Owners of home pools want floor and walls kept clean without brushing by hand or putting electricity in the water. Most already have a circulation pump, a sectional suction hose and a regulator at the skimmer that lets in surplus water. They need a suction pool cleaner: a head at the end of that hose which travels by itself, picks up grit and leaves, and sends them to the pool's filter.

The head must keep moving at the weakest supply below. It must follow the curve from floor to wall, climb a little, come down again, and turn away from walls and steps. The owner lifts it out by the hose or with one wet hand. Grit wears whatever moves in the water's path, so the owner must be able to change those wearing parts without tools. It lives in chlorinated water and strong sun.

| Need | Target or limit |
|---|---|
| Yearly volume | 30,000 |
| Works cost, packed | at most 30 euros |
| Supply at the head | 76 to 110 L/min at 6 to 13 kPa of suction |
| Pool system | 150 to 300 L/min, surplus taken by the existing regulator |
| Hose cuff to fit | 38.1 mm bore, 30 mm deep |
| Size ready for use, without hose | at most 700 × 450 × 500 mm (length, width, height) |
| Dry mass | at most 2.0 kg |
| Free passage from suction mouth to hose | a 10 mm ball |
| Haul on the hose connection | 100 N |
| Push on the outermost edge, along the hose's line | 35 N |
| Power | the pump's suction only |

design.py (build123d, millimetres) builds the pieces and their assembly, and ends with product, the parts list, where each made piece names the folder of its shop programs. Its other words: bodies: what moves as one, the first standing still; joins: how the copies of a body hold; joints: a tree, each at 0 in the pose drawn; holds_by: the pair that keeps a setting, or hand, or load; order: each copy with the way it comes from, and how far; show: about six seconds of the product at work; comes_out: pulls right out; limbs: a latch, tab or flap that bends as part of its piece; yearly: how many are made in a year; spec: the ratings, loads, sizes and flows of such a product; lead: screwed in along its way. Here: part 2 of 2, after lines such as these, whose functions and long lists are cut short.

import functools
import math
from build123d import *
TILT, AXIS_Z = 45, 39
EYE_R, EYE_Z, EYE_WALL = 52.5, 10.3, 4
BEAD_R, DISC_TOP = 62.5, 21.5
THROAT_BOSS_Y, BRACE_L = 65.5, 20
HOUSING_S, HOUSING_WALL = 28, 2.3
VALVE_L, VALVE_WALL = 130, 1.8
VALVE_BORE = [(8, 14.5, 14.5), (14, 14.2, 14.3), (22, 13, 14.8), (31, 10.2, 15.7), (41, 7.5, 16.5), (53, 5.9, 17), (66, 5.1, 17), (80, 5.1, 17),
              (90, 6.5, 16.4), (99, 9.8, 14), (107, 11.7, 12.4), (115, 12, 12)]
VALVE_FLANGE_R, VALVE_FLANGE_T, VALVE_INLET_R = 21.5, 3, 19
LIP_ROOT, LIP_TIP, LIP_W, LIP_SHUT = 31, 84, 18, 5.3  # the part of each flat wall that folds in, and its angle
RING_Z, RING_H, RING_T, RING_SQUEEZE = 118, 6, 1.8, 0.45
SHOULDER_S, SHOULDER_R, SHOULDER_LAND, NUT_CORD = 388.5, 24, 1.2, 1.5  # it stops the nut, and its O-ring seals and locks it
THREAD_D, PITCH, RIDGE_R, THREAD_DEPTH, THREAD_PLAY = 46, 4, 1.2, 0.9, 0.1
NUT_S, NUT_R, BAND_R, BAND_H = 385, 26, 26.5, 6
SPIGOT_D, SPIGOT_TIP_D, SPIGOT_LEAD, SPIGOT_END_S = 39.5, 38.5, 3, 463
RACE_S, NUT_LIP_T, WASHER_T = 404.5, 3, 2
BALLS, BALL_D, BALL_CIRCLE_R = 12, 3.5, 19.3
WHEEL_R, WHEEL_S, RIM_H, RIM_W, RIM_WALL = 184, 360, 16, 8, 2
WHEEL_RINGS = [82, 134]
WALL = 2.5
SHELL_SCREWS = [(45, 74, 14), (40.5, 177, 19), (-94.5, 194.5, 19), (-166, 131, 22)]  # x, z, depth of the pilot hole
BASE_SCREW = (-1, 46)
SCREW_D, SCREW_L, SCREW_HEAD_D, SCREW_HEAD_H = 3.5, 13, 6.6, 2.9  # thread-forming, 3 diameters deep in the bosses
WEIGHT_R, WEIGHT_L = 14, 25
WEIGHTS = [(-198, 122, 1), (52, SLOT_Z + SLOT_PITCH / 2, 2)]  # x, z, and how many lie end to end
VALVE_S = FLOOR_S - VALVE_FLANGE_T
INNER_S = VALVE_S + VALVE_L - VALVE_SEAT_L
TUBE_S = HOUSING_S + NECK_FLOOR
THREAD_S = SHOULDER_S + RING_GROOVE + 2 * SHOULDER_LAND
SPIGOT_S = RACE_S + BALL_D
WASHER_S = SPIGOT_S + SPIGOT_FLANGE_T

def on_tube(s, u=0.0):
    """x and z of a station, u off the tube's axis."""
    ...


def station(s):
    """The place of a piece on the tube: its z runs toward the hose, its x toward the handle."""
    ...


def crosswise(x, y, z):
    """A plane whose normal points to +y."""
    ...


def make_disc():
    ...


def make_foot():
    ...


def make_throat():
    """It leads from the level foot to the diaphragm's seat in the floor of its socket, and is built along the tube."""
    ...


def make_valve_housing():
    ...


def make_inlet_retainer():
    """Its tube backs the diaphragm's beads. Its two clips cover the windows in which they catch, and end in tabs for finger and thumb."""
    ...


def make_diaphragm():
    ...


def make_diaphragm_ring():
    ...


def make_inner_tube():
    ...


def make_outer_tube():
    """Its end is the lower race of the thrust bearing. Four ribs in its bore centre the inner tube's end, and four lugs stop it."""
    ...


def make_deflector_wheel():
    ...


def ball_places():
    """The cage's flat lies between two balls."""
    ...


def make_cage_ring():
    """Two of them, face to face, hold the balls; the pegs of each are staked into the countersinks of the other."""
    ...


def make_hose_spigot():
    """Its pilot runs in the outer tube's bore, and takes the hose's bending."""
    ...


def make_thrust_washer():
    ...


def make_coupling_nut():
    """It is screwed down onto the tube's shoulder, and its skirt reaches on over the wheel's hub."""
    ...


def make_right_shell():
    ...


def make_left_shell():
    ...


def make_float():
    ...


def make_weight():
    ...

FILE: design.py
# ---------------------------------------------------------------- bought parts

def make_screw():
    with BuildPart() as screw:
        with BuildSketch(Plane.XZ) as half:
            Polygon((0, -SCREW_L), (0.35, -SCREW_L), (SCREW_D / 2, 2.8 - SCREW_L), (SCREW_D / 2, 0), (SCREW_HEAD_D / 2, 0), (SCREW_HEAD_D / 2, SCREW_HEAD_H),
                    (0, SCREW_HEAD_H), align=None)
            fillet(half.vertices().group_by(Axis.Y)[-1].sort_by(Axis.X)[-1], 1.3)
        revolve(axis=Axis.Z)
        with BuildSketch(Plane.XY.offset(SCREW_HEAD_H)):
            Rectangle(3.6, 0.8)
            Rectangle(0.8, 3.6)
        extrude(amount=-1.6, mode=Mode.SUBTRACT)
    return screw.part


def make_o_ring(bore, cord):
    with BuildPart() as ring:
        Torus((bore + cord) / 2, cord / 2)
    return ring.part


def make_ball():
    with BuildPart() as ball:
        Sphere(BALL_D / 2)
    return ball.part


CAGE = station(RACE_S + BALL_D / 2)
WEIGHT_PLACES = [crosswise(x, (k - (count - 1) / 2) * WEIGHT_L, z).location for x, z, count in WEIGHTS for k in range(count)]
SCREW_PLACES = [crosswise(x, WALL, z).location for x, z, _ in SHELL_SCREWS] + [crosswise(BASE_SCREW[0], THROAT_BOSS_Y + WALL, BASE_SCREW[1]).location]

if __name__ == "__main__":
    screw, ball, cage_ring, weight = make_screw(), make_ball(), make_cage_ring(), make_weight()
    assembly = Compound(children=[
        Location() * make_disc(),  # Disc-1
        Location() * make_foot(),  # Foot-1
        station(0) * make_throat(),  # Throat-1
        Location() * make_left_shell(),  # Left shell-1
        Location() * make_right_shell(),  # Right shell-1
        *[place * screw for place in SCREW_PLACES],  # Shell screw
        Location() * make_float(),  # Float-1
        *[place * weight for place in WEIGHT_PLACES],  # Weight
        station(HOUSING_S) * make_valve_housing(),  # Valve housing-1
        station(VALVE_S) * make_inlet_retainer(),  # Inlet retainer-1
        station(VALVE_S) * make_diaphragm(),  # Diaphragm-1
        station(VALVE_S + RING_Z) * make_diaphragm_ring(),  # Diaphragm ring-1
        station(INNER_S) * make_inner_tube(),  # Inner tube-1
        station(TUBE_S) * make_outer_tube(),  # Outer tube-1
        station(WHEEL_S) * make_deflector_wheel(),  # Deflector wheel-1
        station((SHOULDER_S + THREAD_S) / 2) * make_o_ring(THREAD_D, NUT_CORD),  # Nut O-ring-1
        CAGE * cage_ring,  # Cage ring-1
        CAGE * Rot(180, 0, 0) * cage_ring,  # Cage ring-2
        *[CAGE * place * ball for place in ball_places().locations],  # Ball
        station(SPIGOT_S) * make_hose_spigot(),  # Hose spigot-1
        station(WASHER_S) * make_thrust_washer(),  # Thrust washer-1
        station(NUT_S) * make_coupling_nut(),  # Coupling nut-1
    ])


def made(folder, material, finish, **more):
    return {"folder": folder, "material": material, "finish": finish, **more}


def point(s, u=0.0):
    x, z = on_tube(s, u)
    return [x, 0, z]


def valve_wall(name, side):
    """One flat wall of the diaphragm."""
    gap = next(row[1] for row in VALVE_BORE if row[0] == LIP_ROOT) + VALVE_WALL / 2
    xs = sorted((side * 2, side * VALVE_INLET_R))
    return {"name": name, "of": "Diaphragm-1", "box": [[xs[0], -LIP_W / 2, LIP_ROOT], [xs[1], LIP_W / 2, LIP_TIP]],
            "at": point(VALVE_S + LIP_ROOT, side * gap), "axis": [0, -side, 0], "range": [0, LIP_SHUT]}


def stroke(k, shut):
    """Half of a pulse: the valve shuts or opens, while the head swings on its disc, the wheel rolls and the hose unwinds."""
    turn = SWING * math.sin(math.pi * (k + 1) / PULSES / 2)
    walls = {f"{side} valve wall": LIP_SHUT * shut for side in ("upper", "lower")}
    return {"move": {**walls, "head": turn, "swivel": -2 * turn, "cage": -turn, "wheel": 15 * (k + 1)}, "seconds": 3 / PULSES, "steady": True}


def put(names, way, travel):
    return {"put": names if isinstance(names, list) else [names], "from": way, "travel": travel}


BLUE, GREY, WHITE = "#1b2a8c plastic", "#7f8a90 plastic", "#eeeeea plastic"
UP_TUBE = [-math.cos(math.radians(TILT)), 0, math.sin(math.radians(TILT))]
DOWN_TUBE = [-v for v in UP_TUBE]
ACROSS_TUBE = [-math.sin(math.radians(TILT)), 0, -math.cos(math.radians(TILT))]
RIGHT, BELOW = [0, 1, 0], [0, 0, -1]
NUT_TURNS = math.ceil((RACE_S - THREAD_S) / PITCH)
PULSES, SWING = 12, 180
BALL_NAMES = [f"Ball-{k + 1}" for k in range(BALLS)]
WEIGHT_NAMES = [f"Weight-{k + 1}" for k in range(len(WEIGHT_PLACES))]
SCREW_NAMES = [f"Shell screw-{k + 1}" for k in range(len(SCREW_PLACES))]

product = {
    "name": "Suction pool cleaner",
    "yearly": 30000,
    "pieces": {
        "Disc": made("disc", "TPU", BLUE),
        "Foot": made("foot", "TPU", BLUE),
        "Throat": made("throat", "ABS", BLUE),
        "Left shell": made("left_shell", "ASA", GREY),
        "Right shell": made("right_shell", "ASA", GREY),
        "Float": made("float", "foam", BLUE),
        "Weight": made("weight", "stainless steel 316", "stainless steel"),
        "Valve housing": made("valve_housing", "ASA", BLUE),
        "Inlet retainer": made("inlet_retainer", "acetal (POM)", BLUE),
        "Diaphragm": made("diaphragm", "silicone", "#d8dc78 plastic"),
        "Diaphragm ring": made("diaphragm_ring", "acetal (POM)", WHITE),
        "Inner tube": made("inner_tube", "PP", WHITE),
        "Outer tube": made("outer_tube", "ASA", BLUE),
        "Deflector wheel": made("deflector_wheel", "PP", GREY),
        "Cage ring": made("cage_ring", "acetal (POM)", WHITE, set=True),
        "Hose spigot": made("hose_spigot", "acetal (POM)", BLUE),
        "Thrust washer": made("thrust_washer", "acetal (POM)", WHITE),
        "Coupling nut": made("coupling_nut", "acetal (POM)", BLUE),
        "Shell screw": {"bought": f"TAPPING {SCREW_D}x{SCREW_L}", "material": "stainless steel 316", "finish": "stainless steel"},
        "Nut O-ring": {"bought": f"ORING {THREAD_D}x{NUT_CORD}", "material": "rubber EPDM"},
        "Ball": {"bought": f"acetal bearing ball {BALL_D} mm", "material": "acetal (POM)", "finish": WHITE, "grams": 0.05},
    },
    "bodies": {
        "disc": ["Disc-1"],
        "head": ["Foot-1", "Throat-1", "Left shell-1", "Right shell-1", *SCREW_NAMES, "Float-1", *WEIGHT_NAMES, "Valve housing-1", "Inlet retainer-1",
                 "Diaphragm-1", "Diaphragm ring-1", "Inner tube-1", "Outer tube-1", "Nut O-ring-1"],
        "nut": ["Coupling nut-1"],
        "wheel": ["Deflector wheel-1"],
        "spigot": ["Hose spigot-1", "Thrust washer-1"],  # the washer floats between flange and nut
        "cage": ["Cage ring-1", "Cage ring-2", *BALL_NAMES],  # the balls roll, and take the cage round at half the spigot's speed
    },
    "joins": [["Foot-1", "Throat-1", "snap"], ["Inlet retainer-1", "Throat-1", "snap"], ["Inlet retainer-1", "Diaphragm-1", "snap"],
              ["Inner tube-1", "Diaphragm-1", "press"], ["Diaphragm ring-1", "Diaphragm-1", "snap"], ["Cage ring-2", "Cage ring-1", "stake"],
              ["Deflector wheel-1", "Outer tube-1", "snap"],
              ["Valve housing-1", "Throat-1", "glue"], ["Outer tube-1", "Valve housing-1", "glue"]],  # gap-filling ABS cement
    "joints": [  # all are passive and wet with pool water; the nut is only undone to fit the wheel
        {"name": "head", "type": "hinge", "on": "disc", "moves": "head", "at": [0, 0, (EYE_Z + DISC_TOP) / 2], "axis": [0, 0, 1]},
        {"name": "wheel", "type": "hinge", "on": "head", "moves": "wheel", "at": point(WHEEL_S), "axis": UP_TUBE},
        {"name": "swivel", "type": "hinge", "on": "head", "moves": "spigot", "at": point(SPIGOT_S), "axis": UP_TUBE},
        {"name": "cage", "type": "hinge", "on": "head", "moves": "cage", "at": point(RACE_S), "axis": UP_TUBE},
        {"name": "nut", "type": "screw", "on": "head", "moves": "nut", "at": point(NUT_S), "axis": UP_TUBE, "pitch": PITCH, "range": [0, NUT_TURNS * 360],
         "comes_out": True, "holds_by": ["Nut O-ring-1", "Coupling nut-1"]},
    ],
    "limbs": [valve_wall("upper valve wall", 1), valve_wall("lower valve wall", -1)],
    "order": [
        {"group": "duct", "steps": [{"put": ["Throat-1"]}, put("Valve housing-1", UP_TUBE, 30), put("Outer tube-1", UP_TUBE, 30)]},
        {"group": "cassette", "steps": [
            {"put": ["Diaphragm-1"]},
            put("Inner tube-1", UP_TUBE, 25),
            put("Diaphragm ring-1", UP_TUBE, 160),
            put("Inlet retainer-1", DOWN_TUBE, 20)]},
        {"group": "bearing", "steps": [{"put": ["Cage ring-1"]}, put(BALL_NAMES, UP_TUBE, 10), put("Cage ring-2", UP_TUBE, 10)]},
        {"put": ["Left shell-1"]},
        put("@duct", RIGHT, 80),
        put(["Float-1", *WEIGHT_NAMES[:-1]], RIGHT, 90),
        put(WEIGHT_NAMES[-1], RIGHT, 90),
        put("Right shell-1", RIGHT, 90),
        put(SCREW_NAMES, RIGHT, 70),
        put("@cassette", DOWN_TUBE, 340),  # the same way as at service
        put("Foot-1", BELOW, 20),
        put("Disc-1", BELOW, 30),
        put("Nut O-ring-1", UP_TUBE, 20),
        {"put": ["Deflector wheel-1"], "path": [[v * WHEEL_RINGS[0] * 0.6 for v in ACROSS_TUBE], [v * 80 for v in UP_TUBE]]},
        put("@bearing", UP_TUBE, 15),
        put("Hose spigot-1", UP_TUBE, 35),
        put("Thrust washer-1", UP_TUBE, 60),
        {**put("Coupling nut-1", UP_TUBE, 85), "lead": PITCH, "at": point(NUT_S)},
    ],
    "show": [stroke(k, k % 2 == 0) for k in range(2 * PULSES)],
    "spec": {"grams": 1800,
             "loads": [{"on": "Hose spigot-1", "newtons": 100, "way": UP_TUBE},  # hauled out of the pool by its hose
                       {"on": "Deflector wheel-1", "newtons": 35, "way": DOWN_TUBE, "at": point(WHEEL_S + RIM_H, WHEEL_R - RIM_W / 2)}],  # twice its weight on the rim
             # 0.13 bar of suction, not of pressure, from the foot's mouth to the spigot
             "flows": [{"of": "water", "bar": 0.13, "in": [0, 0, EYE_Z], "out": point(SPIGOT_END_S - 5), "bore": 10}]},
}
